**Kick-off memo: driverless laser-navigated pallet stacker**

Our customer is a rental firm that places driverless trucks in warehouses for weeks or months at a time. Each unit meets new floors, new staff and careless neighbours, and rides a trailer between sites. They want a stacker that finds its way by laser, fetches a pallet, lifts it and sets it down unattended. We plan about 200 a year, as a middle-priced product.

**Work**
- Rated load 1,400 kg at a load centre of 600 mm, raised to a fork height of 1,600 mm in under 12 s.
- 1.5 m/s empty; short ramps of 5% fully loaded.
- 10 hours' running on a charge. It must recharge itself between jobs, and take a portable charger when flat.
- Staff must be able to drive it by hand.

**Pallets**
- Open-bottom, 800 x 1,200 and 1,000 x 1,200 mm, entered from the short end.
- The tightest has 600 mm between its outer blocks, a centre block 145 mm wide and 100 mm of clear height.

**Space and floor**
- With the forks down: at most 1,850 mm long, 1,100 mm wide and 2,300 mm high.
- With a 1,200 mm pallet aboard it must turn within a radius of 1,500 mm.
- At most 850 kg with its battery, for the tail lifts.
- Dry indoor floors with joints and dips of 4 mm.

**Safety and upkeep**
- ISO 3691-4 for driverless trucks. People will walk around it.
- Whatever wears or gets knocked must be replaceable at the rental depot with hand tools and a small hoist.

Processes, suppliers and layout are open. Please come back with a concept, the numbers behind it, and a plain list of what it does not yet meet.

---

**Carrying 1,400 kg without weighing 2.5 tonnes**

The load and the mass limit settle the layout. A counterbalanced truck has no legs under the pallet. Within 1,850 mm, forks of 1,105 leave about 745 for the body, so its weight acts at most some 370 behind the front wheels. Balancing 1,400 kg at 655 then takes about 2,500 kg. I put legs under the forks instead, with load rollers at X 1,320 (X runs from the bumper). The load lies between the rollers and the drive wheel at X 211, so its weight cannot tip the truck forwards.

Everything under the pallet must share 100 mm of height. The forks are 180 wide and 55 deep, with their tops at 85. They span 570, which leaves 15 a side between the outer blocks. Each fork is an inverted trough over a leg 108 wide and 45 thick.

I rate the load from the carriage face at X 535. A 1,200 pallet pushed home rests against the flaps in front of the fork uprights, with its middle at about X 1,190, or 655 out. I check legs and rollers there. The load puts 13.7 kN x 979/1,109 = 12.1 kN on the load axle and the truck adds 1.5. One roller a leg would bear 6.8 kN, and one twice as wide would scrub in a pivot turn. Two side by side bear 3.4 kN each against a rating of 3.9, and turn at their own speeds.

Each leg's root takes 6.8 kN x 825 mm = 5.6 kN m, or about 155 MPa in 108 x 45. A welded joint there would set the truck's life, so legs and cross beam are flame-cut as one piece from 45 mm S355 plate.

**Reaching 1,600 from a low tower**

A single fixed mast is simpler. With carriage rollers 545 apart, though, its rails must reach 2,215 to hold the upper roller at full lift. The lidar's turret is 92 high and must see over them, which makes 2,307 before any deck or stop. I take two stages: fixed outer rails to 1,795, and an inner mast that rises 758 while chains raise the forks twice as far.

One central cylinder does the lifting. It bears 2 x (1,400 + 106 kg of carriage) + 84 kg of inner mast, or 30.4 kN. A 50 mm bore at 165 bar gives 32.4, and the relief valve at 180 bar leaves something for friction. At 10 L/min the forks rise at 170 mm/s. The pump draws 170 A, so the truck only creeps while it lifts.

A carriage roller bears 13.7 kN x 700/(2 x 545) = 8.8 kN, about 9 with the carriage's own weight. On a 19.5 mm tread that presses the rail with about 695 MPa. S355 first yields, just under the surface, at 1.79 x 355 = 635 and settles below about 820, so the tracks will bed in. A jolt of 1.25 makes it 775, so close that their wear has to be tested. I mill them to 70.8 and pick rollers of 70.1, 70.4 or 70.7 to suit each weldment.

**One wheel that drives, steers and brakes**

Two fixed drive wheels steered by their speed difference would turn the truck about X 211. The far corner of an 800 x 1,200 pallet then sweeps 1,630, and the load rollers would have to swivel inside the pocket. A single wheel that steers through 90 degrees each way lets the truck pivot about its load axle.

The wheel is 230 x 75 polyurethane under an upright 1.5 kW motor with a 25:1 gearbox. A 5% ramp, with 2% for rolling, asks 2,150 kg x 9.81 x 0.07 x 0.115 m = 170 N m. The drive gives 110 continuously and 275 for a minute. Turning the laden wheel on the spot takes roughly 0.7 x 6.3 kN x 75/4 mm = 83 N m; the steering servo gives 190 through a 40:1 gearbox and an 18:84 gear pair. A four-point slewing bearing carries it all.

The brake holds 9 N m x 25 / 0.115 m = 1,960 N at the tyre. At a friction as low as 0.6 the wheel must keep 3,270 N on the floor. Two castors steady the body, and stiff springs would rob the wheel of that load. I use soft ones, 900 N a castor, with 8 mm of travel up and 5 down. Soft springs let a raised load sway, so a 20 mm torsion bar ties the castors. I estimate 50 kN m a radian of roll stiffness, against the 13.7 kN x 2.2 m + 7.4 kN x 0.8 m = 36 with which the raised load topples.

**Plate, bar and sheet for 200 a year**

Castings and injection moulds don't pay at this volume. Chassis, carriage and forks are flame-cut, laser-cut or sawn steel, welded: S690QL for the forks' bars, doublers and tops, S355 in the rest of the load path, S235 elsewhere. Side plates are 6 mm and the bulkhead 8. Covers are vacuum-formed from 3 mm ABS with 3 degrees of draft, held by M6 screws. Tip caps and side rub strips are acetal and screw off. Steel hoops guard the corner scanners. I buy the drive, cylinder, power pack, 24 V 180 Ah battery, controllers and sensors.

Battery and power pack stand on either side of the drive, ahead of the bulkhead. The motor's three 25 mm² leads hang in a free loop so that they can follow the steering; encoder and brake leads have their own loop on the other side. The lift hose passes through the bulkhead to the cylinder, and an energy chain feeds the carriage.

**Building and opening it**

Chassis, inner mast and carriage are welded and painted first. Load rollers follow, then castors from below, and the roll bar, power panel and drive module from the front. The cylinder stands in its socket; the inner mast comes down over it with the carriage inside. Chains, electrics, deck and covers finish it. The drive module lifts on two eye bolts and lands on dowels that keep the steering zero. Hatches above and below the console open the tower.

**Check against the memo**

- 1,400 kg at 600 mm: to be tested. I estimate 185 MPa in the fork heel. A 1,200 pallet pushed home adds about a tenth. The heel must bear three times its load without a set; S355 would yield at 1.9 times, and the pocket leaves no depth for more. Fork bars, doublers and fork tops are therefore S690QL, which yields at 690 MPa against 3 x 1.1 x 185 = 611; their seams and the carriage have yet to be worked out for that load, and for fatigue.
- Fork height: met at the fork heels only without a load, 1,601 at the top switch. Under load the chains stretch and the tips will hang lower; by how much is to be tested, and the switch set higher in its slot to suit.
- Lift time: met by calculation, 1,516/170 = 9 s.
- Speed: met bumper first, as 3,100/25 = 124 rpm gives 1.5 m/s; forks first it creeps at 0.3.
- 5% ramp: met for up to a minute at a time.
- Pallets: met, with 210 between the forks for the 145 block and their tops at 85 under 100, but 15 mm a side asks much of the navigation and pallet camera.
- Size: met, 1,640 x 989 x 2,060 within 1,850 x 1,100 x 2,300; about 1,670 long with the tiller pulled down.
- Turning: met, about 1,345 from load axle to corner guard, against 1,500.
- Mass: met. It is specified at 750 kg against 850, which is what the pieces add up to; the first one must be weighed.
- Trailer: not shown. The fork heels have 13 mm lashing holes; what they must hold on the road has yet to be worked out.
- Floor: met for travel, with at least 6 mm up and 5 down at the castors for dips of 4. At full bump I estimate 3,350 N on the drive wheel, barely above what the brake needs, so it must be measured. Braking forks first takes another 1,960 N x 572/1,109 = 1,000 N off it, so the empty truck's wheel may slide even on the level; that stopping distance is to be tested. Forks first, the safety controller holds the truck to 0.3 m/s, set from its longest stop, laden down a 5% ramp: the brake's 1,960 N less the slope's 2,150 kg x 9.81 x 0.05 = 1,055 N leaves 0.42 m/s², which takes 0.3²/(2 x 0.42) = 0.11 m once the brake grips; 1.5 m/s is for bumper first.
- 10 hours: to be tested. The battery allows 430 W on average, and a full lift takes about 10 Wh.
- Charging: met, by side contacts and a hand-charger socket.
- Hand driving: met, by a sprung tiller.
- ISO 3691-4: missed forks first, the rest to be assessed. The body shades the scanners straight beyond the fork tips, where only tip sensors and cameras look. A third safety scanner must watch for people there; where it sees past mast and load has to be worked out. The model below has neither this scanner nor the bolted joints of the outer rails; its release waits for both, and for the sums on the fork seams and the carriage. A raised mast also shades the lidar; whether the rest of its view is enough to navigate by must be worked out.
- Depot repair: met for wheels, drive, covers and guards, and for forks together with their carriage; missed for the outer mast rails, which are welded in. They must bolt to the chassis, with joints still to be worked out; the inner mast comes out whole, but only upwards: its lower rollers clear the outer rails after 1,795 + 35 - 120 = 1,710, with its top at 3.5 m. We must ask whether the depots' hoists reach that. A bent fork costs a carriage, 106 kg. With chains and leads off and the inner mast propped 758 up, its rails end at 80 + 758 = 838. Hoisted 60 to clear the load rollers, the carriage has its upper rollers' tops at 665 + 35 + 60 = 760, and draws out backwards. The bumper is stuck on and has to be peeled off.
- Price: not costed.

design.py (build123d, millimetres) builds the pieces and their assembly, and ends with product, the parts list, where each made piece names the folder of its shop programs. Its other words: bodies: what moves as one, the first standing still; joins: how the copies of a body hold; joints: a tree, each at 0 in the pose drawn; stops: copies that meet at the end of a range; loops: pins that close a linkage; couples: gears, screws, belts and cables; rolls: how it runs on the floor; springs: their two ends; cables: drawn only; order: each copy with the way it comes from, and how far; show: about six seconds of the product at work; along: threaded on before the wire is fixed; carries: the load of its use; yearly: how many are made in a year; spec: the ratings, loads, sizes and flows of such a product; drives: what moves each axis; tools: tool points with their payload; harnesses: wires and cables with their ends, holds and runs, cut to length. Part 1 of 5:

FILE: design.py
"""Slim laser-navigated stacker, 1400 kg to 1600 mm. X runs from the bumper to the fork tips."""
import math
from collections import defaultdict
from contextlib import contextmanager

from build123d import *


PITCH = {3: 0.5, 4: 0.7, 5: 0.8, 6: 1, 8: 1.25, 10: 1.5, 12: 1.75}
CLEAR = {3: 3.4, 4: 4.5, 5: 5.5, 6: 6.6, 8: 9, 10: 11, 12: 13.5}
SIDES = (-1, 1)  # near, far
UP, DOWN, FRONT, BACK, NEAR, FAR = (0, 0, 1), (0, 0, -1), (-1, 0, 0), (1, 0, 0), (0, -1, 0), (0, 1, 0)
CUT = Mode.SUBTRACT
TIGHT, SENSE_GAP = 0.04, 2  # interference of bushes and roller hubs; the proximity switches reach 4
RING_TIGHT = 0.02


def grid(dx, dy, x=0, y=0):
    """Two or four places, dx and dy to each side of a centre."""
    return sorted({(x + i * dx, y + j * dy) for i in SIDES for j in SIDES})


def polar(r, angle):
    return r * math.cos(math.radians(angle)), r * math.sin(math.radians(angle))


def circle(d, count, start=0):
    return [polar(d / 2, start + 360 * k / count) for k in range(count)]


# Chassis
HALF, SIDE_T = 430, 6  # over the side plates
INSIDE = HALF - SIDE_T
SIDE_FRONT, SIDE_BACK, TOWER_FRONT = 125, 482, 199
SILL, SIDE_TOP = 60, 1800
WALL_X, WALL_T, WALL_TOP = 372, 8, 1130  # bulkhead
SHEET_X, SHEET_T, SHEET_TOP = 376, 4, 1698  # back of the tower
SHELF_Z, SHELF_T, SHELF_IN = 315, 12, 178
SHELF_TOP = SHELF_Z + SHELF_T
NOSE_T, NOSE_END, NOSE_R = 25, 160, 110
BUMPER_T, BUMPER_H, BUMPER_FOOT, BUMPER_STEP = 25, 30, 8, 4
NOTCH_X, NOTCH_Y, NOTCH_Z = 139, 385, 186  # corner recess of the scanners
BROW_X, BROW_Z, BROW = 141, 918, (30, 60, 2)  # box tube
TOP_TIE, VENT = (50, 100, 3), 6  # box tube, vented for welding
POST, POST_Y, SHORT_POST, LONG_POST = 20, 300, 40, 100
BRIDGE_T, BRIDGE_W, BRIDGE_H, ARM_TIES = 8, 44, 16, (30, 118)  # for cable ties

# Legs and load rollers
FORK_Y, FORK_W, FORK_LOW, FORK_TOP, FORK_T = 195, 180, 30, 85, 6
LEG_W, LEG_H, LEG_X, LEG_END, LEG_ROOT = 108, 45, 495, 1270, 25
LEG_TOP = FORK_LOW + LEG_H
CHEEK_T, CHEEK_X = 10, (1150, 1380)
ROLLER_X, ROLLER_D, ROLLER_W, AXLE_D = 1320, 80, 50, 20
ROLLER_Y, SHIM_T, BEARING_W = 26.6, 2, 14  # two rollers side by side
END_PLAY = 0.4  # the shims of tiller pin and load rollers are picked from 0.5 to 4 thick to suit the weldment

RAIL_W, RAIL_H, RAIL_T = 95, 45, 12
TRACK, TRACK_R, RAIL_STOCK = 70.8, 1.5, 14  # between the flanges, +0.1; the rails are stitch-welded over gauge bars; wall as rolled
OUTER_X, OUTER_Y, OUTER_TOP = 427.5, 337, 1795
INNER_X, INNER_Y, INNER_LOW, INNER_TOP = 448.5, 285, 80, 1798
GUSSET_X, GUSSET_Y, GUSSET_H = OUTER_X + RAIL_W / 2, 365, 300  # on the fork side of each outer rail's foot
GUSSET_T = LEG_X - GUSSET_X
# The forks rise twice as far as the ram. The top switch stops the pump at LIFT (forks at 1601), the ram runs on 12 at most, and at STROKE it
# bottoms in its own barrel, so the relief force never reaches the padded stops, which only keep mast and carriage in their rails
LIFT, STROKE, STOP_GAP = 758, 775, 5
GUIDE_D = 70.4  # combined rollers, picked from 70.1, 70.4 and 70.7 to leave 0.2 to 0.5 in the welded track
MAST_ROLLERS, CARRIAGE_ROLLERS = (120, 877), (120, 665)  # 9 kN on a carriage roller at the rated load: 695 MPa on its track, 775 with a jolt of 1.25
STUB_D, STUB_SEAT, STUB_COLLAR = 25, 35, 9
THRUST_D, THRUST_Z = 26, 30  # a set screw in each stub moves its side-thrust roller 2 in or out; it is set 0.2 off the web
STOP_W, STOP_D, STOP_H, STOP_PITCH, PAD_T = 60, 25, 20, 18, 6
OUTER_STOP = MAST_ROLLERS[1] + STROKE + STOP_GAP + GUIDE_D / 2 + PAD_T + STOP_H / 2
INNER_STOP = CARRIAGE_ROLLERS[1] + STROKE + STOP_GAP + GUIDE_D / 2 + PAD_T + STOP_H / 2
BEAM_Z, BEAM_W, BEAM_T, LOW_TIE_Z, LOW_TIE_H = 1510, 60, 20, 120, 60
RAM_X, RAM_D, BARREL_D, BARREL_TOP = 445, 40, 60, 1290
GLAND_Z, PISTON_H = BARREL_TOP - 25, 30
PISTON_Z = GLAND_Z - STROKE - PISTON_H
SHEAVE_Z, SHEAVE_R, SHEAVE_BEARING, CHAIN_Y, CHAIN_H = BEAM_Z - 60, 45, (25, 62, 25.4), 70, 12
GROOVE_W, GROOVE_FLARE, SHEAVE_LIP = 22, 2, 3  # for ISO 4347 leaf chain LH0844, 19.6 over its pins
SHEAVE_TREAD, SHEAVE_RIM = 2 * SHEAVE_R - CHAIN_H, 2 * SHEAVE_R + 2
KEEPER_T, KEEPER_GAP, SPLIT_PIN_Z = 10, 2, -88  # the keeper leaves 7 over the flanges for a chain of 12
CROSSHEAD_H, CROSSHEAD_BOLTS = 100, grid(0, 38)
CROSSHEAD_HALF = CHAIN_Y - SHEAVE_BEARING[2] / 2 - 2 * SHIM_T
ANCHOR_Z, ANCHOR_BAR, ANCHOR_BOLTS, EAR_Y = 1090, (32, 50, 206), (-87, -20, 20, 87), 43
EAR_T, EAR_HOLE, EAR_GAP = 8, 18, RAM_X - BARREL_D / 2 - WALL_X - WALL_T - ANCHOR_BAR[0]  # the barrel's top floats in rubber and follows the ram
HOSE_HOLE, ENERGY_HOLE, HEIGHT_AT = (-200, 965), (118, 1175), (-160, 1080)  # y, z
TOP_SWITCH, TOP_SWITCH_SLIDE = (-245, LOW_TIE_Z + LOW_TIE_H / 2 + LIFT), 10  # y, z; two nuts clamp it in a slot, where it is set up or down
LOW_SWITCH, LOW_LIFT = (-186, BEAM_Z - 20), 120  # y, z; it sees its flag up to a fork height of 325, and pallets are carried at 150 to 300
FLAG_W, FLAG_T, FLAG_SCREWS = 40, 4, grid(10, 0, LOW_SWITCH[0], BEAM_Z + BEAM_T / 2)
FLAG_X = RAM_X - BEAM_W / 2 - FLAG_T

# Carriage, forks and pallet flaps
HEEL, CARRIAGE_BACK, CARRIAGE_TOP = 535, 503, 432
CARRIAGE_HALF = FORK_Y + FORK_W / 2
PLATE_T, PLATE_TOP, END_T = 20, 300, 6
ROLLER_PLATE_Y, ROLLER_PLATE_T = 233, 15
LUG_Z, LUG_T = 260, 25
BAR_T, TAPER_X, NOSE_X, TIP, TIP_HALF, TIP_RISE = 20, 1565, 1626, 1640, 47, 6
WINDOW_X, WINDOW = 1284, (160, 110)
TUBE_X, TUBE_D = (560, 1500), 8  # guard of the tip sensor's lead
HUB_Z, HUB_SCREWS = 170, grid(30, 0, 0, 10)  # sensor hub
FORK_ENCODER, FORK_ENCODER_SCREWS, WIRE_OUTLET = (-176, 250), grid(22, 37), (8, 37)  # y, z; the outlet across and off the plate
FORK_WIRE = HEEL - PLATE_T - WIRE_OUTLET[1], FORK_ENCODER[0] - WIRE_OUTLET[0]
FLAP_SWITCH = (572, 150)  # x, z; the flap's flange passes over it for the last 13 of the pallet's way
FLAP_LEADS, LEAD_HOLE = grid(FORK_Y - 30, 0, 0, FLAP_SWITCH[1]), 18  # y, z
# At the rated load a heel has 185 MPa in its radius and 125 underneath: its S690QL first yields at 3.7 times that load. The fork top is butt-welded to the
# carriage plate, the outer doubler turns the corner with its bar, and the radius and the seams beside it are ground smooth
DOUBLER_T, DOUBLER_TOP, DOUBLER_X, DOUBLER_RISE = 12, 70, (780, 850), 220
HEEL_R, HEEL_STEP, LASHING_HOLE = 25, 618, (565, 99)
SIGHT_W, SIGHT_Z = 90, (262, 314)  # opening in the carriage's face
# The pallet camera looks level through it: a floor pallet's pockets lie 12 degrees under its axis at the fork tips, and 6 a metre beyond
PALLET_CAMERA_Z, PALLET_CAMERA_SCREWS = 290, grid(18, 0, 0, -42)
DRAG_X, DRAG_Y, DRAG_Z, DRAG_FIXED, DRAG_MOVING = 432, (68, 198), 280, (81, 1072), 288  # drag chain and its screws
DRAG_R = (DRAG_Y[1] - DRAG_Y[0]) / 2
RUB_SCREWS = (51, 89, 127, 165)
FLAP_X, FLAP_Z, FLAP_ANGLE, FLAP_OFF, FLAP_T = 570, 252, 16, 15, 2
FLAP_UP, FLAP_DOWN, FLAP_HALF, FLAP_SLEEVE, UPRIGHT_R = 31, 159, 94, 62, 14
TOE = FLAP_X + UPRIGHT_R  # face of the forks' uprights
FLAP_SWING = 14.1  # until its lower edge rests in the heel's radius
FLAP_SPRING = dict(wire=2, r=6, pitch=2.2, angle=6 * 360 + 44, legs=(27.9, 31.8), free=-52)

# Drive and steering
STEER_X, WHEEL_D, WHEEL_W = 211, 230, 75
HELICAL, BEVEL, LAYSHAFT_Y = 4, 6.25, 60
MODULE, RING_TEETH, PINION_TEETH, BACKLASH = 3, 84, 18, 0.15
MESH, MESH_ANGLE = MODULE * (RING_TEETH + PINION_TEETH) / 2, 45
GEAR_Z, GEAR_T, PINION_T, PILOT_D = 277, 20, 24, 160
SLEW_Z, SLEW_H, SLEW_PILOT = GEAR_Z + GEAR_T, 25, 212
DRIVE_T = 20
DRIVE_TOP = SHELF_TOP + DRIVE_T
FLANGE_TOP, MOTOR_TOP, BRAKE_H = DRIVE_TOP + 2, 550, 48
INNER_BOLTS, OUTER_BOLTS, WHEEL_BOLTS = circle(180, 8, 22.5), circle(238, 8, 22.5), circle(76, 5)
BRAKE_BOLTS, ENCODER_BOLTS, NOSE_BOLTS = circle(112, 3), grid(0, 34), circle(76, 4, 45)
MAST_TIE, STAY_X, STAY_T, STAY_W, STAY_TIE, STAY_SCREWS = 70, 30, 2, 32, 85, grid(0, 9, 43)
DRIVE_BOLTS = [(x, s * 195) for x in (-105, 110) for s in SIDES]
DRIVE_DOWELS, DOWEL_SLIP, DRIVE_EYES = grid(0, 195, -75), 8.05, [(70, -185), (-45, 185)]  # the dowels keep the steering zero
ARM_R, ARM_HALF, ARM_T, STEER_STOP_T = 122, 12, 15, 25
OVERRUN, STEER_STOP_BOLTS = 7, [(35, 134), (35, 151)]  # the limit switches trip at 91 degrees, the stops stand at 97
STEER_STOP_HOLES = {s: [tuple(Vector(x, s * y).rotate(Axis.Z, -s * OVERRUN))[:2] for x, y in STEER_STOP_BOLTS] for s in SIDES}

# Sprung castors but for the wheel
CASTOR_X, CASTOR_Y, CASTOR_D, CASTOR_W, TRAIL, CASTOR_H = 246, 268, 125, 50, 35, 160
CARRIER_T, GUIDE_H, GUIDE_PINS, GUIDE_BOLTS, CASTOR_BOLTS = 12, 60, grid(75, 0), grid(30, 0), grid(42, 42)
CASTOR_TRAVEL = (-5, 8)  # over steps and dips of 5
CASTOR_PLATE, CASTOR_SHIMS = 106, 3  # shims set the height so that 6 to 8 of bump is left; one comes out for each 2 that the drive tyre wears
CARRIER_Z = CASTOR_H + CASTOR_SHIMS * SHIM_T
SPRING_Z = CARRIER_Z + CARRIER_T
# 20 N/mm a spring, preloaded 23: 900 N on a castor. The empty truck's drive wheel keeps 4000 N on the level, 3600 in a dip of 5
# and 3350 at full bump, where the brake asks 3270
CASTOR_SPRING = dict(wire=5, outer=38, active_coils=9, free_length=100, fitted_length=SHELF_Z - GUIDE_H - SPRING_Z)
# A torsion bar ties the two carriers: they rise together freely, but resist roll with 50 kN m a radian, against the 36 that a raised load topples with
ROLL_D, ROLL_R, ROLL_Z, ROLL_ARM_Y, ROLL_END_Y, ROLL_PLAY = 20, 30, 203, 176, 246, 0.3
ROLL_BLOCK, ROLL_SCREWS = (16, 68, 25), (-22, 22)  # half a bearing: deep, high, thick
ROLL_X, ROLL_BLOCK_Y = WALL_X - ROLL_BLOCK[0], 132
ROLL_STOP_T, ROLL_STOP_Y = 5, ROLL_BLOCK_Y - ROLL_BLOCK[2] / 2 - 0.5  # two half rings locate the bar between its bearings
ROLL_FORK_Y, ROLL_FORK_T = 227, 15

# Thermoformed covers: rows of height and foremost X
COVER_T, WASHER_T, BOW, DRAFT, COVER_BACK = 3, 1.6, 2500, 3, SIDE_FRONT - 0.5
LOWER_ROWS, LOWER_R = [(86, 44), (315, 44)], 35
BLUE_ROWS, BLUE_R = [(317, 44), (326, 37), (896, 37), (912, 45)], 40
HOOD_ROWS, HOOD_R = [(914, 43), (944, 25), (1040, 25)], 44
HOOD_BACK, HOOD_TOP, HOOD_SLOPE, HOOD_EDGE = 202, 1019, 8, 28
COVER_SCREWS = {"lower": (LOWER_ROWS[0][1], (SILL + NOSE_T + POST / 2, SHELF_Z - POST / 2)),
                "blue": (BLUE_ROWS[1][1], (SHELF_TOP + POST / 2, BROW_Z - BROW[1] / 2 - POST / 2)),
                "hood": (HOOD_ROWS[1][1], (BROW_Z + BROW[1] / 2 + POST / 2,))}

# Deck and head
DECK_X, DECK_TOP, DECK_T = (85, 329), 1825, 4
DECK_SCREWS = grid(75, INSIDE - POST / 2, 225)
HEAD_X, HEAD_L, HEAD_W, HEAD_H, HEAD_DRAFT = 208, 220, 690, 153, 3
POD_X, POD_L, POD_W, POD_H, POD_BLEND = 170, 120, 800, 122, 12
HEAD_SLOT = (253, 90, 26, 70)  # x, height over the deck, width, height
LIDAR_X, LIDAR_Z, LIDAR_TOP, LIDAR_BOLTS, STAND_BOLTS = 200, 1910, 2060, grid(40, 40), grid(40, 88)
DECK_HOLE, FORK_CAMERA, AERIAL_AT = (240, -150), (-200, 108), (270, 170)  # the aerial stands above the steelwork, under the plastic head
SPOT_X, SPOT_Y, FLANGE_SCREW_Z = 56, -200, 1809
CAMERA_X, CAMERA_Z, CAMERA_S, CAMERA_TILT = 75, 1756, 56, 45

# On the side plates: x, z
LAMP_AT, LAMP, LAMP_SCREWS = (249, 1661), (65, 36), grid(0, 39)
STOP_AT, SERVICE_AT, SONAR_AT, DOCK_AT, CHARGE_AT = (211, 929), (329, 935), (238, 803), (262, 178), (261, 299)
GREASE_Z = 909  # hole in the outer rails, over the lowered mast's upper rollers
ACCESS_HOLES = [(448, OUTER_STOP - 6), (OUTER_X, GREASE_Z - 12)]
BUMPER_LEAD = (355, 74)
ISOLATOR_AT, ISOLATOR_D, ISOLATOR_SCREWS, CHARGER_AT, CHARGER_HOLE = (330, 935), 54, grid(0, 38), (280, 650), 70  # far side
BUTTON_HOLE = 22.3  # IEC 60947-5-1 panel hole
CHARGE, CHARGE_BEVEL, STRIP, STRIP_AT, CHARGE_SCREWS = (162, 88, 20), 15, (124, 18, 6), grid(0, 19), grid(46, 0)
GUARD = [(42, 416), (94, 494.5), (143, 494.5), (143, HALF + SIDE_T)]
GUARD_T, GUARD_PLATE_T, GUARD_SILL, GUARD_Z, GUARD_SCREWS = 4, 5, (90.5, 103), (135, 180), [(158, 102), (158, 146)]
SCANNER_AT, SCANNER_TURN, SCANNER_BOLTS = (98, 436), -33.5, grid(20, 20)

# Console and tiller
CONSOLE_X, CONSOLE_T, CONSOLE_LIP = 211, 2, 16
LOW_HATCH_Z, CONSOLE_Z, TOP_HATCH_Z = (1106, 1398), (1400, 1560), (1562, 1794)  # the wired console stays on, the hatches come off
LOW_HATCH_SCREWS, CONSOLE_SCREWS, TOP_HATCH_SCREWS = ([(s * (INSIDE - POST / 2), z) for s in SIDES for z in levels] for levels in ((1135, 1370), (1425, 1535), (1590, 1750)))
TILLER_BEAM_Z, TILLER_BEAM_T = (1021, 1105), 8
BEAM_SCREWS = grid(INSIDE - POST / 2, 24, 0, 1063)
DISPLAY_Z, DISPLAY, DISPLAY_SCREWS = 1480, (200, 130), grid(110, 55)
BUTTON_Y = {"Reset button": -320, "Mode switch": -250, "Key switch": 250, "Sounder": 320}
TILLER_X, TILLER_Z, HUB_R, TILLER_PIN = 157, 1060, 33, 16
NECK_HALF, TILLER_CHEEK_T, TILLER_LUG_Y, TILLER_LUG_T, NECK_SCREWS = 26, 8, 35.2, 10, [(2, 66), (2, 88)]
TILLER_SPRING = dict(wire=3, r=11, pitch=3.2, angle=11 * 360, legs=(22, 45), free=-50)
SPRING_LEG, DOWEL_OFF, DOWEL_ALONG, DOWEL_HOLE = 113, 16.5, (-13, 37), 7.98  # dowels beside the spring's legs
TILLER_HOLE = (170, 1060)
TILLER_SWITCH, CAM_R, CAM_ANGLES = (-28, TILLER_Z), 38, (15, 80)  # the truck drives by hand only between these angles of the tiller
GRIP_X = (-5, 25)  # 27 clear of the cover behind it

# Supply and controls: y, z on the bulkhead and the tower's back
BATTERY_X, BATTERY_Y, BATTERY = 247, 308, (250, 180, 500)
BEARER, TRAY_T, STRAP_T, STRAP_W = (25, 20), 3, 4, 50
STRAP_Y = BATTERY_Y + 50
BATTERY_Z = SHELF_TOP + BEARER[1] + TRAY_T
STRAP_SCREWS = grid(13, 0, STRAP_Y, BATTERY_Z + BATTERY[2] + 25)
PACK_Y, PACK_Z, PACK_PLATE_T, PACK_SCREWS, PACK_BOLTS = -322, 620, 10, grid(84, 20), grid(41, 0)
PANEL_X, PANEL_T, PANEL_Y, PANEL_Z = 356, 6, (-215, 172), (565, 935)
PANEL_SCREWS = [(y, z) for y in (-200, 150) for z in (630, 815)]
ROW_Y, ROW_Z, ROW_PITCH, STUD_Z, STUD_FACE = 146, 880, 48, 20, 44
ROW = ["Main fuse", "Control fuse", "Contactor", "Contactor", "Traction fuse", "Steering fuse", "Pump fuse", "Contactor"]  # charge, main and pump contactor
ON_PANEL = [(name, ROW_Y - k * ROW_PITCH, ROW_Z) for k, name in enumerate(ROW)] + [("Traction inverter", 0, 715), ("Steering drive", -150, 715), ("Return bar", 46, 590)]
CHARGE_FUSE, ENCODER_ARM = (0, 1035), (76, 1000)
IN_TOWER = [("Safety controller", 0, 1230), ("Network switch", 0, 1400), ("Navigation controller", 0, 1570), ("DC converter", 270, 1570)]
BOARD, BOARD_HOLES, BOARD_AT, BOARD_LIFT = (150, 100, 1.6), grid(70, 45) + grid(0, 45), [(-270, 1330), (270, 1330)], 10
BOARD_PLUGS = {"J1": (-64, 12), "J2": (64, 12), **{f"J{3 + k}": (16 * k - 56, -33) for k in range(8)},  # supply, coil rail and bus
               **{f"J{11 + k}": (14 * k - 56, 34) for k in range(4)}, **{f"J{15 + k}": (12 * k + 14, 34) for k in range(4)}}  # inputs and outputs
# Cases of bought units: width, height, depth, screw size and screw places
CASES = {"Fuse": (36, 64, 40, 4, grid(0, 40)), "Contactor": (46, 64, 40, 4, [(-16, -40), (16, 40)]),
         "Traction inverter": (180, 130, 40, 5, grid(98, 50)), "Steering drive": (64, 110, 40, 4, [(-26, -62), (26, 62)]),
         "Return bar": (210, 26, 40, 5, grid(114, 0)), "Safety controller": (110, 110, 78, 4, grid(40, 62)),
         "Network switch": (130, 80, 40, 4, grid(55, 47)), "Navigation controller": (225, 136, 48, 4, grid(100, 75)),
         "DC converter": (130, 90, 38, 4, grid(72, 30))}


def stud(x, y):
    return "ring M8", (x, y, STUD_FACE), UP


# Sockets, studs and leads of bought units, in their own coordinates: kind, mouth, way out
PORTS = {
    "Fuse": {"top": stud(0, STUD_Z), "low": stud(0, -STUD_Z)},
    "Contactor": {"top": stud(0, STUD_Z), "low": stud(0, -STUD_Z), "coil": ("Micro-Fit 2x2", (-8, 40, 16), FAR)},
    "Traction inverter": {"plus": stud(60, 50), "u": stud(30, 50), "v": stud(0, 50), "w": stud(-30, 50), "minus": stud(-4, -50),
                          "safe": ("M12 8", (-100, -28, 22), FRONT), "bus": ("M12 5", (-100, 0, 22), FRONT)},
    "Steering drive": {"plus": stud(-14, 38), "minus": stud(-14, -30), "motor": ("M23 8", (15, -35, 50), UP), "bus": ("M12 5", (15, 12, 50), UP),
                       "safe": ("M12 4", (15, 40, 50), UP)},
    "Return bar": {str(k + 1): stud(90 - 36 * k, 0) for k in range(6)},
    "Safety controller": {"scan near": ("M12 8", (65, -35, 30), BACK), "stop near": ("M12 4", (65, -10, 30), BACK), "bumper": ("M8 4", (65, 15, 30), BACK),
                          "scan far": ("M12 8", (-65, -35, 42), FRONT), "stop far": ("M12 4", (-65, -10, 42), FRONT),
                          "coils": ("M12 4", (65, 40, 30), BACK), "bus": ("M12 5", (-65, 30, 42), FRONT),
                          "main": ("M12 4", (65, -30, 62), BACK), "steering": ("M12 4", (65, 0, 62), BACK), "mast low": ("M12 4", (65, 30, 62), BACK),
                          "drive": ("M12 8", (-65, -25, 68), FRONT), "angle": ("M12 5", (-65, 5, 68), FRONT), "supply": ("M12 4", (-65, 40, 68), FRONT),
                          "mode": ("M12 4", (20, 65, 62), FAR), "reset": ("M12 4", (-10, 65, 62), FAR),
                          "tiller": ("M12 4", (25, -65, 62), NEAR), "encoder": ("M12 8", (0, -65, 62), NEAR), "brake": ("M12 4", (-25, -65, 62), NEAR)},
    "Network switch": {"near": ("RJ45", (68, -24, 24), BACK), "service": ("RJ45", (68, 0, 24), BACK), "supply": ("M8 4", (73, 24, 24), BACK),
                       "far": ("RJ45", (-68, -24, 24), FRONT), "link": ("RJ45", (-68, 10, 30), FRONT),
                       "lidar": ("RJ45", (45, 20, 43), UP), "fork camera": ("RJ45", (20, 20, 43), UP), "pallet camera": ("RJ45", (-45, -20, 43), UP)},
    "Navigation controller": {"bus": ("M12 5", (122, -40, 24), BACK), "link": ("RJ45", (-115, -40, 24), FRONT), "display": ("HDMI", (115, 10, 24), BACK),
                              "camera": ("USB-A", (-40, 45, 51), UP), "aerial": ("SMA", (-80, 45, 58), UP), "touch": ("USB-A", (-115, 10, 24), FRONT)},
    "DC converter": {"in": ("Mini-Fit 2", (45, -50, 20), NEAR), "far": ("Micro-Fit 2", (-30, -50, 20), NEAR),
                     "near": ("Micro-Fit 2", (30, 50, 20), FAR), "lamps": ("Micro-Fit 2", (-5, -50, 20), NEAR), "safety": ("Micro-Fit 2", (20, -50, 20), NEAR)},
    "Battery": {"plug": ("SB175", (-12, -38, BATTERY[2] + 8), UP), "bus": ("M12 5", (103, -68, BATTERY[2] + 10), UP),
                "charger": ("SB175", (CHARGER_AT[0] - BATTERY_X, BATTERY[1] / 2 + 1.5, CHARGER_AT[1] - BATTERY_Z), FAR)},
    "Isolator": {"in": ("ring M8", (15, 0, -44), DOWN), "out": ("ring M8", (-15, 0, -44), DOWN)},
    "Power pack": {"plus": ("ring M8", (-30, 229, 55), FAR), "minus": ("ring M8", (-30, 229, 101), FAR),
                   "valve": ("Deutsch 2", (25, 24, 190), FAR), "oil": ("fitting", (-35, 40, 172), FAR)},
    "Traction motor": {"u": ("ring M8", (-96, -24, 500), FRONT), "v": ("ring M8", (-96, 0, 500), FRONT), "w": ("ring M8", (-96, 24, 500), FRONT)},
    "Charging post": {"stud": ("ring M8", (0, 0, 30), UP)},
    "Brake": {"lead": ("lead", (22, -36, BRAKE_H), UP)},
    "Motor encoder": {"lead": ("lead", (22, 3, 24), UP)},
    "Steering gearmotor": {"plug": ("M23 8", (0, -41, 165), NEAR)},
    "Steering encoder": {"plug": ("M12 5", (0, 0, 72), UP)},
    "Height encoder": {"plug": ("M12 5", (0, 0, -14), DOWN)},
    "Fork encoder": {"lead": ("lead", (-20, -30, 20), NEAR)},
    "Sensor hub": {"bus": ("M8 4", (-58, 21, 12), FRONT), "flap far": ("M8 3", (-58, 0, 12), FRONT), "tip far": ("M8 3", (-58, -21, 12), FRONT),
                   "height": ("M8 4", (58, 21, 12), BACK), "flap near": ("M8 3", (58, 0, 12), BACK), "tip near": ("M8 3", (58, -21, 12), BACK)},
    "Corner scanner": {"safe": ("M12 8", (38, 0, -13), BACK), "net": ("M12 4", (38, 0, -34), BACK)},
    "Lidar": {"plug": ("M12 8", (-20, -63, 25), NEAR)},
    "Depth camera": {"plug": ("USB-C", (0, 48, -14), FAR)},
    "Pallet camera": {"plug": ("M12 8", (50, 30, 6), BACK)},
    "Spot lamp": {"lead": ("lead", (24, 0, 0), BACK)},
    "Side lamp": {"plug": ("M8 3", (0, 0, -28), DOWN)},
    "Sonar": {"plug": ("M8 4", (0, 23, -15), FAR)},
    "Display": {"video": ("HDMI", (103, 20, -22), BACK), "supply": ("M8 4", (108, -20, -22), BACK), "touch": ("USB-B", (-103, 20, -22), FRONT)},
    "Tiller head": {"lead": ("lead", (14, 55, 104), DOWN)},
    "Short switch": {"lead": ("lead", (0, 0, -42), DOWN)},
    "Long switch": {"lead": ("lead", (0, 0, -76), DOWN)},
    "Key switch": {"plug": ("M12 power 4", (0, 0, -40), DOWN)},
    "Aerial": {"plug": ("SMA", (0, 0, -40), DOWN)},
    "Panel unit": {"plug": ("M12 4", (0, 0, -40), DOWN)},
}
ROUND_SOCKETS = {"M8": 8, "M12": 12, "M23": 23, "SMA": 6.35}


# Features that the pieces share
def outline(*corners, mode=Mode.ADD):
    """A polygon in the open sketch; a third number rounds that corner."""
    face = Face(Wire.make_polygon([c[:2] for c in corners]))
    face = face if face.normal_at().Z > 0 else Face(Wire.make_polygon([c[:2] for c in corners[::-1]]))
    for x, y, r in (c for c in corners if len(c) == 3):
        face = face.fillet_2d(r, [face.vertices().sort_by_distance((x, y, 0))[0]])
    add(face, mode=mode)


def rect(x, y, r=0, mode=Mode.ADD):
    outline(*[(a, b, r) if r else (a, b) for a, b in ((x[0], y[0]), (x[1], y[0]), (x[1], y[1]), (x[0], y[1]))], mode=mode)


def span(size, middle=0):
    return middle - size / 2, middle + size / 2


def holes(d, places):
    with Locations(*places):
        Circle(d / 2, mode=CUT)


def shifted(places, by):
    return [(x + by[0], y + by[1]) for x, y in places]


def folded(path, t, r):
    """The section of a bent strip: it lies to the left of the path, with inside radius r."""
    points = [Vector(*p) for p in path]
    ways = [(b - a).normalized() for a, b in zip(points, points[1:])]
    right, left = [], []
    for p, a, b in zip(points, ways[:1] + ways, ways + ways[-1:]):
        q, turn = p + Vector(-a.Y - b.Y, a.X + b.X) * (t / (1 + a.dot(b))), a.cross(b).Z
        right.append((p.X, p.Y, r + t * (turn > 0)) if turn else (p.X, p.Y))
        left.append((q.X, q.Y, r + t * (turn < 0)) if turn else (q.X, q.Y))
    outline(*right, *left[::-1])


def block(x, y, z, r=0, mode=Mode.ADD):
    """A box between limits, its upright edges rounded."""
    box = Solid.make_box(x[1] - x[0], y[1] - y[0], z[1] - z[0], Plane((x[0], y[0], z[0])))
    add(box.fillet(r, box.edges().filter_by(Axis.Z)) if r else box, mode=mode)


def rod(d, start, way, length, mode=Mode.ADD):
    add(Solid.make_cylinder(d / 2, length, Plane(start, z_dir=way)), mode=mode)


def disc(d, z0, z1, places=((0, 0),), mode=Mode.ADD):
    add([Solid.make_cylinder(d / 2, z1 - z0, Plane((x, y, z0))) for x, y in places], mode=mode)


def bore(d, z0, z1, places=((0, 0),)):
    disc(d, z0, z1, places, CUT)


def turned(*profile, at=Location(), mode=Mode.ADD):
    """Revolves corners (diameter, z) about the Z axis."""
    add(at * Solid.revolve(Face(Wire.make_polygon([(d / 2, 0, z) for d, z in profile])), 360, Axis.Z), mode=mode)


def seat(point, way, x=None):
    """The place whose Z axis points along way."""
    return Location(Plane(point, x_dir=x, z_dir=way))


def tapped(d, start, way, depth):
    """A blind thread, drilled three pitches deeper."""
    core, deep = d - PITCH[d], depth + 3 * PITCH[d]
    turned((0, 0), (d, 0), (d, depth), (core, depth), (core, deep), (0, deep + 0.3 * core), at=seat(start, way), mode=CUT)


def hexagon(flats, z0, z1, mode=Mode.ADD):
    add(Solid.extrude(Face(Wire.make_polygon([(x, y, z0) for x, y in circle(flats / math.cos(math.pi / 6), 6)])), (0, 0, z1 - z0)), mode=mode)


def sockets(unit):
    """Terminal studs and the shells of the sockets of a bought unit."""
    for kind, mouth, way in PORTS[unit].values():
        at, family = seat(mouth, way), kind.split()[0]
        if family == "ring":
            turned((0, -6), (17, -6), (17, 0), (8, 0), (8, 14), (0, 14), at=at)
        elif family in ROUND_SOCKETS:
            d = ROUND_SOCKETS[family]
            turned((0, -15), (d, -15), (d, 0), (d - 2, 0), (d - 2, -7), (d - 4, -7), (d - 4, -0.5), (0, -0.5), at=at)
        elif family not in ("lead", "fitting"):
            wide, high = (55, 26) if family == "SB175" else (15, 15)
            for wall, deep, mode in ((1.5, 10, Mode.ADD), (0, 1, CUT)):
                add(at * Solid.make_box(wide + 2 * wall, high + 2 * wall, deep, Plane((-wide / 2 - wall, -high / 2 - wall, -deep))), mode=mode)


def teeth(count):
    """An involute spur wheel in the open sketch, with a tooth on the X axis."""
    pitch, angle = MODULE * count / 2, math.radians(20)
    base, tip, root = pitch * math.cos(angle), pitch + MODULE, pitch - 1.25 * MODULE
    involute = lambda a: math.tan(a) - a
    half = lambda r: math.degrees((math.pi * MODULE / 2 - BACKLASH) / (2 * pitch) + involute(angle) - involute(math.acos(min(base / r, 1))))
    radii = [max(base, root) + (tip - max(base, root)) * k / 4 for k in range(5)]
    edges = []
    for mid in (360 * k / count for k in range(count)):
        for s in SIDES:
            edges.append(Edge.make_spline([Vector(polar(r, mid + s * half(r))) for r in radii]))
            if root < base:
                edges.append(Edge.make_line(polar(root, mid + s * half(root)), polar(base, mid + s * half(base))))
        edges.append(Edge.make_three_point_arc(polar(tip, mid - half(tip)), polar(tip, mid), polar(tip, mid + half(tip))))
        edges.append(Edge.make_three_point_arc(polar(root, mid + half(root)), polar(root, mid + 180 / count), polar(root, mid + 360 / count - half(root))))
    add(Face(Wire(edges)))


def box_tube(w, h, wall):
    RectangleRounded(w, h, 2 * wall)
    RectangleRounded(w - 2 * wall, h - 2 * wall, wall, mode=CUT)


# Chassis. Plates that stand lengthwise are drawn in the truck's X and Z, those across it in Y and Z.
def make_base_frame():
    inner, outer = span(LEG_W, FORK_Y)
    half = [(OUTER_X - RAIL_W / 2, OUTER_Y), (GUSSET_X, GUSSET_Y), (LEG_X, GUSSET_Y), (LEG_X, outer, LEG_ROOT), (LEG_END, outer), (LEG_END, inner), (LEG_X, inner, LEG_ROOT)]
    with BuildPart() as frame:
        with BuildSketch():
            outline(*half, *[(x, -y, *r) for x, y, *r in half[::-1]])
            holes(20.5, [(RAM_X, 0)])  # socket of the cylinder's foot
        extrude(amount=LEG_H)
        tapped(6, (*FORK_WIRE, LEG_H), DOWN, 12)
    return frame.part


def make_leg_cheek():
    (x0, x1), low = CHEEK_X, FORK_LOW - 8
    with BuildPart() as cheek:
        with BuildSketch():
            outline((x0, low), (x1 - 35, low, 20), (x1, FORK_LOW + 4, 6), (x1, LEG_TOP - 8, 12), (x0, LEG_TOP - 8))
            holes(AXLE_D + 0.2, [(ROLLER_X, ROLLER_D / 2)])
        extrude(amount=CHEEK_T)
        rod(SPRING_PIN_D, (ROLLER_X, low, CHEEK_T / 2), FAR, LEG_H, CUT)
    return cheek.part


def rail(low, top, stop, bores):
    """A mast channel with its back on y = 0; bores: diameter, x, z."""
    with BuildPart() as channel:
        with BuildSketch(Plane.XY.offset(low)):
            rect(span(RAIL_W), (0, RAIL_H))
            rect(span(TRACK), (RAIL_T, 2 * RAIL_H), TRACK_R, CUT)
        extrude(amount=top - low)
        for d, x, z in bores + [(CLEAR[8], s * STOP_PITCH, stop) for s in SIDES]:
            rod(d, (x, 0, z), FAR, RAIL_T, CUT)
    return channel.part


def make_outer_rail():
    return rail(LEG_TOP, OUTER_TOP, OUTER_STOP, [(11, 0, GREASE_Z)])


def make_mast_gusset():  # its foot is bevelled, welded through and ground flush with the base frame's edge: 120 MPa there at the rated load
    tip, top = OUTER_Y - RAIL_H, LEG_TOP + GUSSET_H
    with BuildPart() as gusset:
        with BuildSketch():
            outline((tip, LEG_TOP), (GUSSET_Y, LEG_TOP), (OUTER_Y, top, 10), (tip, top, 10))
        extrude(amount=GUSSET_T)
    return gusset.part


def inner_rail(side):
    return rail(INNER_LOW, INNER_TOP, INNER_STOP, [(STUB_D, side * (INNER_X - OUTER_X), z) for z in MAST_ROLLERS])


def make_near_inner_rail():
    return inner_rail(-1)


def make_far_inner_rail():
    return inner_rail(1)


def make_bulkhead():
    with BuildPart() as wall:
        with BuildSketch():
            rect(span(2 * INSIDE), (SILL, WALL_TOP))
            holes(32, [HOSE_HOLE])
            holes(22, [HEIGHT_AT])
            holes(CLEAR[5], grid(22, 22, *HEIGHT_AT))
            holes(CLEAR[10], [(y, ANCHOR_Z) for y in ANCHOR_BOLTS])
            with Locations(TOP_SWITCH):
                SlotCenterToCenter(2 * TOP_SWITCH_SLIDE, 12.5, rotation=90, mode=CUT)
            holes(8, STRAP_SCREWS + shifted(PACK_SCREWS, (PACK_Y, PACK_Z)))
            holes(8, [(s * ROLL_BLOCK_Y, ROLL_Z + z) for s in SIDES for z in ROLL_SCREWS])
            holes(6, PANEL_SCREWS)
            holes(4, shifted([(v, u) for u, v in CASES["Fuse"][4]], CHARGE_FUSE))
        extrude(amount=WALL_T)
    return wall.part


def case_of(name):
    return CASES["Fuse" if name.endswith("fuse") else name]


def unit_holes(units):
    for name, y, z in units:
        size, places = case_of(name)[3:]
        holes(size, [(y - u, z + v) for u, v in places])


def make_back_sheet():
    with BuildPart() as sheet:
        with BuildSketch():
            rect(span(2 * INSIDE), (WALL_TOP, SHEET_TOP))
            unit_holes(IN_TOWER)
            holes(3, [p for at in BOARD_AT for p in shifted(BOARD_HOLES, at)])
            holes(12, [LOW_SWITCH])
            holes(32, [ENERGY_HOLE])
        extrude(amount=SHEET_T)
    return sheet.part


def side_plate(near):
    with BuildPart() as plate:
        with BuildSketch():
            outline((NOSE_END, SILL), (SIDE_BACK, SILL, 6), (SIDE_BACK, SIDE_TOP, 55), (89, SIDE_TOP), (89, SIDE_TOP - 4),
                    (TOWER_FRONT, 1686, 260), (TOWER_FRONT, 1017), (186, 1002), (SIDE_FRONT, 995), (SIDE_FRONT, NOTCH_Z),
                    (NOTCH_X, NOTCH_Z), (NOTCH_X, SILL + NOSE_T), (NOSE_END, SILL + NOSE_T))
            with Locations(LAMP_AT):
                SlotOverall(LAMP[0] + 1, LAMP[1] + 1, rotation=90, mode=CUT)
            holes(CLEAR[3], shifted(LAMP_SCREWS, LAMP_AT))
            holes(30, ACCESS_HOLES)
            holes(BUTTON_HOLE, [STOP_AT])
            holes(19.4, grid(12.5, 0, *SONAR_AT))
            holes(6, GUARD_SCREWS)
            holes(9, [(141, 767)])
            if near:
                with Locations(SERVICE_AT):
                    SlotOverall(76, 38, rotation=90, mode=CUT)
                holes(BUTTON_HOLE, [DOCK_AT])
                holes(26, shifted(STRIP_AT, CHARGE_AT))
                holes(6, shifted(CHARGE_SCREWS, CHARGE_AT))
                holes(15, [BUMPER_LEAD])
            else:
                holes(ISOLATOR_D + 1, [ISOLATOR_AT])
                holes(5, shifted(ISOLATOR_SCREWS, ISOLATOR_AT))
                holes(CHARGER_HOLE, [CHARGER_AT])  # a hand charger's SB175 plug reaches the battery through it
        extrude(amount=SIDE_T)
    return plate.part


def make_near_side_plate():
    return side_plate(True)


def make_far_side_plate():
    return side_plate(False)


def make_service_plate():
    with BuildPart() as plate:
        with BuildSketch():
            SlotOverall(92, 54, rotation=90)
            holes(BUTTON_HOLE, [(0, -17)])
            holes(4.5, grid(6, 0, 0, 8))  # vents
        extrude(amount=3)
    return plate.part


def plan(apex, half, r, back, bow=BOW, draft=0):
    """The body seen from above: a bowed front, round corners and straight sides."""
    edge = lambda x: half + (x - SIDE_FRONT) * math.tan(math.radians(draft))
    with BuildSketch(mode=Mode.PRIVATE) as shape:
        with Locations((apex + bow, 0)):
            Circle(bow)
        outline((-10, -edge(-10)), (back, -edge(back)), (back, edge(back)), (-10, edge(-10)), mode=Mode.INTERSECT)
        fillet(shape.vertices().filter_by(lambda v: v.X < back - 1), r)
    return shape.sketch


def make_shelf():
    with BuildPart() as shelf:
        with BuildSketch():
            add(plan(52, INSIDE, 45, WALL_X))
            rect((0, WALL_X), (SHELF_IN, INSIDE), mode=Mode.INTERSECT)
            rect((152, 300), (INSIDE - 56, INSIDE + 20), 12, CUT)  # cable way
            holes(34, shifted(GUIDE_PINS, (CASTOR_X, CASTOR_Y)))
            holes(CLEAR[10], shifted(GUIDE_BOLTS, (CASTOR_X, CASTOR_Y)))
            holes(12, [(STEER_X + x, y) for x, y in DRIVE_BOLTS if y > 0])
            holes(DOWEL_HOLE, shifted(DRIVE_DOWELS[1:], (STEER_X, 0)))
        extrude(amount=SHELF_T)
    return shelf.part


def make_nose_bar():
    with BuildPart() as bar:
        with BuildSketch():
            add(plan(BUMPER_T, HALF, NOSE_R, NOSE_END, BOW - BUMPER_T))
            add(plan(BUMPER_T + 40, HALF - 40, NOSE_R - 40, NOSE_END + 5), mode=CUT)
        extrude(amount=NOSE_T)
    return bar.part


def cross_tube(section):
    with BuildPart() as tube:
        with BuildSketch(Plane.XZ):
            box_tube(*section)
        extrude(amount=INSIDE, both=True)
        bore(VENT, -section[1], 0, [(0, INSIDE - 40)])
    return tube.part


def make_brow_bar():
    return cross_tube(BROW)


def make_top_tie():
    return cross_tube(TOP_TIE)


def make_cable_arm():
    with BuildPart() as arm:
        with BuildSketch(Plane.XZ):
            outline((0, -15), (139, -15, 5), (139, 15, 5), (0, 15))
            with Locations(*[at for x in ARM_TIES for at in grid(9, 0, x)]):
                SlotOverall(12, 8, rotation=90, mode=CUT)  # for cable ties
        extrude(amount=BRIDGE_T)
    return arm.part


def post(length):
    with BuildPart() as bar:
        block(span(POST), span(POST), (-length, 0))
        tapped(6, (0, 0, 0), DOWN, 16)
    return bar.part


def make_short_post():
    return post(SHORT_POST)


def make_long_post():
    return post(LONG_POST)


def make_battery_bearer():
    with BuildPart() as bar:
        block(span(BEARER[0]), span(156), span(BEARER[1]))
        for y, _ in STRAP_SCREWS:
            rod(8, (-BEARER[0] / 2, y - BATTERY_Y, 0), BACK, BEARER[0], CUT)
    return bar.part


def make_battery_tray():
    half = BATTERY[1] / 2 + TRAY_T + 0.5
    with BuildPart() as tray:
        with BuildSketch(Plane.YZ):
            folded([(-half, 35), (-half, 0), (half, 0), (half, 35)], TRAY_T, TRAY_T)
        extrude(amount=BATTERY[0] / 2 - 8, both=True)
        bore(22, 0, TRAY_T, shifted(GUIDE_BOLTS, (CASTOR_X - BATTERY_X, CASTOR_Y - BATTERY_Y)))  # reach the castor's screws
    return tray.part


def make_battery_strap():
    front, top, low = BATTERY_X - BATTERY[0] / 2, BATTERY_Z + BATTERY[2], SHELF_TOP + BEARER[1] / 2
    with BuildPart() as strap:
        with BuildSketch(Plane.XZ):
            folded([(front, low - 9), (front, top), (WALL_X, top), (WALL_X, top + 37)], STRAP_T, STRAP_T)
        extrude(amount=STRAP_W / 2, both=True)
        for y, z in STRAP_SCREWS:
            rod(CLEAR[8], (WALL_X, y - STRAP_Y, z), FRONT, STRAP_T, CUT)
            rod(CLEAR[8], (front, y - STRAP_Y, low), FRONT, STRAP_T, CUT)
    return strap.part


def make_tie_bridge():
    with BuildPart() as bridge:
        with BuildSketch(Plane.XZ):
            outline((-BRIDGE_W / 2, 0), (BRIDGE_W / 2, 0), (BRIDGE_W / 2 - 4, BRIDGE_H, 5), (4 - BRIDGE_W / 2, BRIDGE_H, 5))
            rect(span(14), (-5, BRIDGE_H - 7), 2, CUT)
        extrude(amount=BRIDGE_T / 2, both=True)
    return bridge.part


CLIPS = {16: (15.2, 1, 2.2, 3.7), 20: (19, 1.2, 2.6, 4), 25: (23.9, 1.2, 3, 4.4)}  # DIN 471: groove, thickness, width, lug


def grooved_end(size, d, z):
    """Corners of a shaft end with a circlip groove that begins at z."""
    groove, t = CLIPS[size][:2]
    return [(d, z), (groove, z), (groove, z + t + 0.1), (d, z + t + 0.1), (d, z + 3.4), (d - 1.2, z + 4), (0, z + 4)]


def headed_pin(size, grip):
    with BuildPart() as pin:
        turned((0, -3), (size + 6, -3), (size + 6, 0), (size - 0.03, 0), *grooved_end(size, size - 0.03, grip))
    return pin.part


def make_roller_axle():  # flush with the cheeks and pinned in one of them, so that the width of the weldment doesn't matter
    d, length = AXLE_D - 0.04, LEG_W + 2 * CHEEK_T
    with BuildPart() as axle:
        turned((0, 0), (d - 1.2, 0), (d, 0.6), (d, length - 0.6), (d - 1.2, length), (0, length))
        rod(SPRING_PIN_D, (0, -d, CHEEK_T / 2), FAR, 2 * d, CUT)
    return axle.part


def sleeve(inside, outside, length):
    with BuildPart() as ring:
        turned((inside, 0), (outside, 0), (outside, length), (inside, length))
    return ring.part


def make_bearing_spacer():
    return sleeve(AXLE_D + 0.5, 26, ROLLER_W - 2 * BEARING_W)


def make_roller_spacer():
    return sleeve(AXLE_D + 0.5, 26, 2 * ROLLER_Y - ROLLER_W)


# Inner mast and lift
def make_mast_beam():
    with BuildPart() as beam:
        block(span(BEAM_W), span(2 * (INNER_Y - RAIL_T)), (0, BEAM_T))
        bore(CLEAR[10], 0, BEAM_T, CROSSHEAD_BOLTS)
        bore(6, 0, BEAM_T, [(-15, HEIGHT_AT[0])])  # for the end of the measuring wire
        for y, z in FLAG_SCREWS:
            tapped(6, (-BEAM_W / 2, y, z - BEAM_Z), BACK, 14)
    return beam.part


def make_mast_flag():
    y, z = LOW_SWITCH
    with BuildPart() as flag:
        with BuildSketch():
            rect(span(FLAG_W, y), (z - LOW_LIFT, BEAM_Z + BEAM_T), 3)
            holes(CLEAR[6], FLAG_SCREWS)
        extrude(amount=FLAG_T)
    return flag.part


def make_mast_low_tie():
    with BuildPart() as tie:
        block((-RAIL_T, 0), span(2 * INNER_Y - 20), span(LOW_TIE_H))
    return tie.part


def make_mast_top_tie():
    with BuildPart() as tie:
        block((-RAIL_T, 0), span(2 * (INNER_Y - RAIL_H)), (-35, 0))
    return tie.part


def stub_blank():
    with BuildPart(mode=Mode.PRIVATE) as stub:
        turned((0, -9), (STUB_D - 1.1, -9), (STUB_D - 0.1, -8.5), (STUB_D - 0.1, 0), (42, 0), (42, STUB_COLLAR),
               (STUB_SEAT - 0.6, STUB_COLLAR), (STUB_SEAT - 0.6, 11), (STUB_SEAT + TIGHT, 11), (STUB_SEAT + TIGHT, 27), (STUB_SEAT - 1.5, 28), (0, 28))
    return stub.part


def make_roller_stub():
    with BuildPart() as stub:
        add(stub_blank())
        turned((0, -9), (CLEAR[10], -9), (CLEAR[10], 0), (10, 0.3), (10, 28), (0, 28), mode=CUT)  # for the adjusting screw
    return stub.part


def make_stop_block():
    with BuildPart() as stop:
        block(span(STOP_W), (0, STOP_D), span(STOP_H))
        for s in SIDES:
            rod(8, (s * STOP_PITCH, 0, 0), FAR, STOP_D, CUT)
    return stop.part


def make_stop_pad():
    with BuildPart() as pad:
        block(span(STOP_W), (0, STOP_D), (0, PAD_T), 2)
    return pad.part


def make_crosshead():
    top = BEAM_Z - SHEAVE_Z
    low = top - CROSSHEAD_H
    with BuildPart() as head:
        block(span(BEAM_W), span(2 * CROSSHEAD_HALF), (low, top))
        rod(SHEAVE_BEARING[0], (0, -CROSSHEAD_HALF, 0), FAR, 2 * CROSSHEAD_HALF, CUT)
        turned((0, low), (20, low), (20, low + 18), (0, low + 24), mode=CUT)  # socket of the ram
        rod(6, (0, 0, low + 9), BACK, BEAM_W / 2, CUT)
        for x, y in CROSSHEAD_BOLTS:
            tapped(10, (x, y, top), DOWN, 20)
    return head.part


def make_sheave_axle():
    size, _, width = SHEAVE_BEARING
    end = grooved_end(size, size - 0.03, CHAIN_Y + width / 2)
    with BuildPart() as axle:
        turned(*[(d, -z) for d, z in end[::-1]], *end)
    return axle.part


def make_sheave():
    _, outer, width = SHEAVE_BEARING
    half, face = width / 2, width / 2 + SHEAVE_LIP
    flange = [(SHEAVE_TREAD, GROOVE_W / 2), (SHEAVE_RIM, GROOVE_W / 2 + GROOVE_FLARE), (SHEAVE_RIM, face)]
    with BuildPart() as sheave:
        turned((outer + 1, -face), *[(d, -z) for d, z in flange[::-1]], *flange,
               (outer - 6, face), (outer - 6, half), (outer - RING_TIGHT, half), (outer - RING_TIGHT, 0.5 - face))
    return sheave.part

def make_chain_keeper():
    with BuildPart() as keeper:
        with BuildSketch():
            rect(span(100), (30, BEAM_Z - SHEAVE_Z))
            Circle(SHEAVE_R + CHAIN_H / 2 + KEEPER_GAP, mode=CUT)
        extrude(amount=KEEPER_T)
    return keeper.part


def make_anchor_bar():
    deep, high, long = ANCHOR_BAR
    with BuildPart() as bar:
        block((0, deep), span(long), span(high))
        bore(CLEAR[12], -high, high, grid(0, CHAIN_Y, RAM_X - SHEAVE_R - WALL_X - WALL_T))
        for d, y in [(10, y) for y in ANCHOR_BOLTS] + [(8, s * EAR_Y) for s in SIDES]:
            rod(d, (0, y, 0), BACK, deep, CUT)
        tapped(4, (deep, DRAG_FIXED[0], DRAG_FIXED[1] - ANCHOR_Z), FRONT, 9)
    return bar.part


# Carriage and forks
def make_carriage_plate():
    (inner, outer), under = span(FORK_W - 2 * (BAR_T + DOUBLER_T), FORK_Y), FORK_TOP - FORK_T
    lead = inner - DOUBLER_T  # the tip sensor's lead passes over the inner doubler
    arch = [(inner, 0), (inner, DOUBLER_TOP - 20, 10), (lead, DOUBLER_TOP - 2, 10), (lead, under, 4), (outer, under, 4), (outer, 0)]
    with BuildPart() as plate:
        with BuildSketch():
            rect(span(2 * (CARRIAGE_HALF - END_T)), (FORK_LOW, PLATE_TOP))
            for s in SIDES:
                outline(*[(s * y, *rest) for y, *rest in arch], mode=CUT)  # it straddles the legs and backs the fork heels
            rect(span(SIGHT_W), SIGHT_Z, 10, CUT)
            holes(LEAD_HOLE, FLAP_LEADS)
            holes(5, shifted(HUB_SCREWS, (0, HUB_Z)) + shifted(FORK_ENCODER_SCREWS, FORK_ENCODER) + shifted(PALLET_CAMERA_SCREWS, (0, PALLET_CAMERA_Z)))
        extrude(amount=PLATE_T)
    return plate.part


def make_carriage_cover():
    with BuildPart() as cover:
        with BuildSketch(Plane.XZ):
            folded([(HEEL, PLATE_TOP), (HEEL, CARRIAGE_TOP), (CARRIAGE_BACK, CARRIAGE_TOP)], 3, 11)
        extrude(amount=CARRIAGE_HALF - END_T, both=True)
        with BuildSketch(Plane.YZ.offset(HEEL)):
            with Locations((0, 390)):
                SlotOverall(160, 18)
            rect(span(SIGHT_W), SIGHT_Z, 10)
        extrude(amount=-3, mode=CUT)
    return cover.part


def make_carriage_end():
    with BuildPart() as end:
        with BuildSketch():
            outline((CARRIAGE_BACK, FORK_LOW), (HEEL, FORK_LOW), (HEEL, CARRIAGE_TOP, 14), (CARRIAGE_BACK, CARRIAGE_TOP))
            holes(4, [((HEEL + CARRIAGE_BACK) / 2, z) for z in RUB_SCREWS])
            rect((CARRIAGE_BACK + END_T, HEEL - END_T), (191, 227), 3, CUT)
        extrude(amount=END_T)
    return end.part


def make_rub_strip():
    with BuildPart() as strip:
        with BuildSketch():
            rect(span(30), (25, 191), 2)
            holes(CLEAR[4], [(0, z) for z in RUB_SCREWS])
        extrude(amount=5)
    return strip.part


def make_roller_plate():  # it hooks over the carriage plate's top
    front, back, top = INNER_X - 42, HEEL - PLATE_T, CARRIAGE_ROLLERS[1] + 30
    with BuildPart() as plate:
        with BuildSketch():
            outline((front, FORK_TOP, 15), (back, FORK_TOP), (back, PLATE_TOP), (HEEL - 6, PLATE_TOP), (HEEL - 6, PLATE_TOP + 15, 20),
                    (CARRIAGE_BACK - 3, CARRIAGE_TOP), (INNER_X + 30, top, 20), (front, top, 20))
            holes(STUB_D, [(INNER_X, z) for z in CARRIAGE_ROLLERS])
            holes(4, [(DRAG_X + 13, DRAG_MOVING)])
        extrude(amount=ROLLER_PLATE_T)
    return plate.part


def make_chain_lug():
    with BuildPart() as lug:
        block((-14, HEEL - PLATE_T - RAM_X - SHEAVE_R), span(30), (0, LUG_T))
        bore(CLEAR[12], 0, LUG_T)
    return lug.part


HEEL_CORNER = [(HEEL_STEP, FORK_TOP - FORK_T), (HEEL_STEP, FORK_TOP), (TOE, FORK_TOP, HEEL_R)]


def fork_bar(inner):
    top = FLAP_Z + UPRIGHT_R
    with BuildPart() as bar:
        with BuildSketch():
            outline((HEEL, FORK_LOW), (TAPER_X, FORK_LOW), (TAPER_X, FORK_TOP - FORK_T), *HEEL_CORNER, (TOE, top, UPRIGHT_R), (HEEL, top))
            holes(8.3, [(FLAP_X, FLAP_Z)])
            holes(13, [LASHING_HOLE])
            if inner:
                holes(12, [FLAP_SWITCH])
            else:
                holes(4, grid(8, 0, 568, 168) + grid(5, 0, 556, 237))
        extrude(amount=BAR_T)
    return bar.part


def make_fork_bar():
    return fork_bar(False)


def make_inner_fork_bar():
    return fork_bar(True)


def make_heel_doubler():
    with BuildPart() as doubler:
        with BuildSketch():
            outline((HEEL, FORK_LOW), (DOUBLER_X[1], FORK_LOW), (DOUBLER_X[1], FORK_LOW + 12, 5), (DOUBLER_X[0], DOUBLER_TOP, 20), (HEEL, DOUBLER_TOP))
        extrude(amount=DOUBLER_T)
    return doubler.part


def make_outer_heel_doubler():  # the outer bar stands beside the roller plate and takes the larger share
    with BuildPart() as doubler:
        with BuildSketch():
            outline((HEEL, FORK_LOW), (DOUBLER_X[1], FORK_LOW), (DOUBLER_X[1], FORK_LOW + 12, 5), (DOUBLER_X[0], FORK_TOP - FORK_T, 20), *HEEL_CORNER,
                    (TOE, DOUBLER_RISE - 70, 60), (HEEL + 20, DOUBLER_RISE, 10), (HEEL, DOUBLER_RISE))
            holes(13, [LASHING_HOLE])
        extrude(amount=DOUBLER_T)
    return doubler.part


def make_fork_top():  # drawn for the far fork and turned over for the near one
    half = FORK_W / 2
    edge = lambda wall: [(HEEL, half - wall), (HEEL_STEP, half - wall), (HEEL_STEP, half), (TAPER_X + 6, half, 30), (NOSE_X, TIP_HALF, 6)]
    with BuildPart() as top:
        with BuildSketch():
            outline(*[(x, -y, *r) for x, y, *r in edge(BAR_T)], *edge(BAR_T + DOUBLER_T)[::-1])
            rect(span(WINDOW[0], WINDOW_X), span(WINDOW[1]), 20, CUT)
            holes(8, grid(0, 22, TAPER_X + 22))
        extrude(amount=FORK_T)
    return top.part


def make_fork_nose():
    start, half = TAPER_X + 3 - NOSE_X, (FORK_TOP - FORK_T - FORK_LOW) / 2
    with BuildPart() as nose:
        with BuildSketch(Plane.XY.offset(TIP_RISE - half)):
            folded([(start, -FORK_W / 2), (0, -TIP_HALF), (0, TIP_HALF), (start, FORK_W / 2)], 5, 6)
        extrude(amount=2 * half - TIP_RISE)
        for s in SIDES:  # the underside rises towards the tip, to ride over a pallet's bottom board
            wing = Vector(-start, s * (TIP_HALF - FORK_W / 2))
            with BuildSketch(Plane((start, s * FORK_W / 2, -half), x_dir=wing, z_dir=wing.cross(Vector(UP)))):
                outline((0, 0), (wing.length - 10, TIP_RISE), (0, TIP_RISE))
            extrude(amount=s * 5)
        for d, y in ((12, 0), (5, -26), (5, 26)):
            rod(d, (0, y, 0), FRONT, 5, CUT)
    return nose.part


def make_tip_cap():
    thick, low = TIP - NOSE_X, (FORK_LOW + FORK_T - FORK_TOP) / 2
    with BuildPart() as cap:
        block(span(2 * TIP_HALF - 6), (low + TIP_RISE, low + FORK_TOP - FORK_LOW), (0, thick), 4)
        chamfer(cap.edges().group_by(Axis.Z)[-1], 2)
        bore(22, 0, thick)
        bore(CLEAR[5], 0, thick, grid(26, 0))
        bore(10, thick - 7, thick, grid(26, 0))
    return cap.part


def make_lead_tube():
    return sleeve(TUBE_D - 2, TUBE_D, TUBE_X[1] - TUBE_X[0])


def make_heel_cap():
    tilt = math.radians(FLAP_ANGLE)
    reach = FLAP_X + FLAP_OFF / math.cos(tilt) - (UPRIGHT_R + FORK_T) * math.tan(tilt)  # the flap's tail stops on this edge
    with BuildPart() as cap:
        block((0, reach - HEEL), span(FORK_W), (0, FORK_T))
    return cap.part


def make_pallet_flap():
    face = FLAP_OFF + FLAP_T
    with BuildPart() as flap:
        with BuildSketch(Plane.XY.offset(-FLAP_DOWN)):
            folded([(-10, -FLAP_HALF), (face, -FLAP_HALF), (face, FLAP_HALF), (-10, FLAP_HALF)], FLAP_T, FLAP_T)
        extrude(amount=FLAP_DOWN + FLAP_UP)
        rod(8.2, (0, -FLAP_HALF, 0), FAR, 2 * FLAP_HALF, CUT)
    return flap.part


def make_flap_pin():
    z = FLAP_HALF + 0.2
    end = [(8, z), (6, z), (6, z + 0.8), (8, z + 0.8), (8, z + 2.3), (7, z + 2.8), (0, z + 2.8)]
    with BuildPart() as pin:
        turned(*[(d, -z) for d, z in end[::-1]], *end)
    return pin.part


def make_flap_sleeve():  # keeps the spring in the middle of the pin
    return sleeve(8.4, 12, FLAP_SLEEVE)


def torsion_spring(wire, r, pitch, angle, legs, free):
    rise = pitch * angle / 360
    with BuildPart() as spring:
        turned((2 * r - wire - 0.02, -0.51 * wire), (2 * r + wire + 0.02, -0.51 * wire), (2 * r + wire + 0.02, rise + 0.51 * wire), (2 * r - wire - 0.02, rise + 0.51 * wire))
        rod(wire, (0, -r, 0), FRONT, legs[0])
        rod(wire, (*polar(r, angle - 90), rise), (*polar(1, angle), 0), legs[1])
    return spring.part


def make_flap_spring():
    return torsion_spring(**FLAP_SPRING)


# Drive module, about the steering axis
def make_drive_plate():
    with BuildPart() as plate:
        with BuildSketch():
            rect((-140, WALL_X - STEER_X - 2), span(420), 12)
            holes(SLEW_PILOT, [(0, 0)])
            holes(CLEAR[8], OUTER_BOLTS)
            holes(CLEAR[12], DRIVE_BOLTS)
            holes(8, STEER_STOP_HOLES[-1] + STEER_STOP_HOLES[1] + DRIVE_EYES)
            holes(DOWEL_SLIP, DRIVE_DOWELS)
            for s in SIDES:
                with Locations(Rot(Z=s * MESH_ANGLE) * Pos(MESH, 0)):
                    holes(40, [(0, 0)])
                    holes(5, NOSE_BOLTS)
        extrude(amount=DRIVE_T)
        bore(15, DRIVE_T - 8, DRIVE_T, OUTER_BOLTS)
    return plate.part
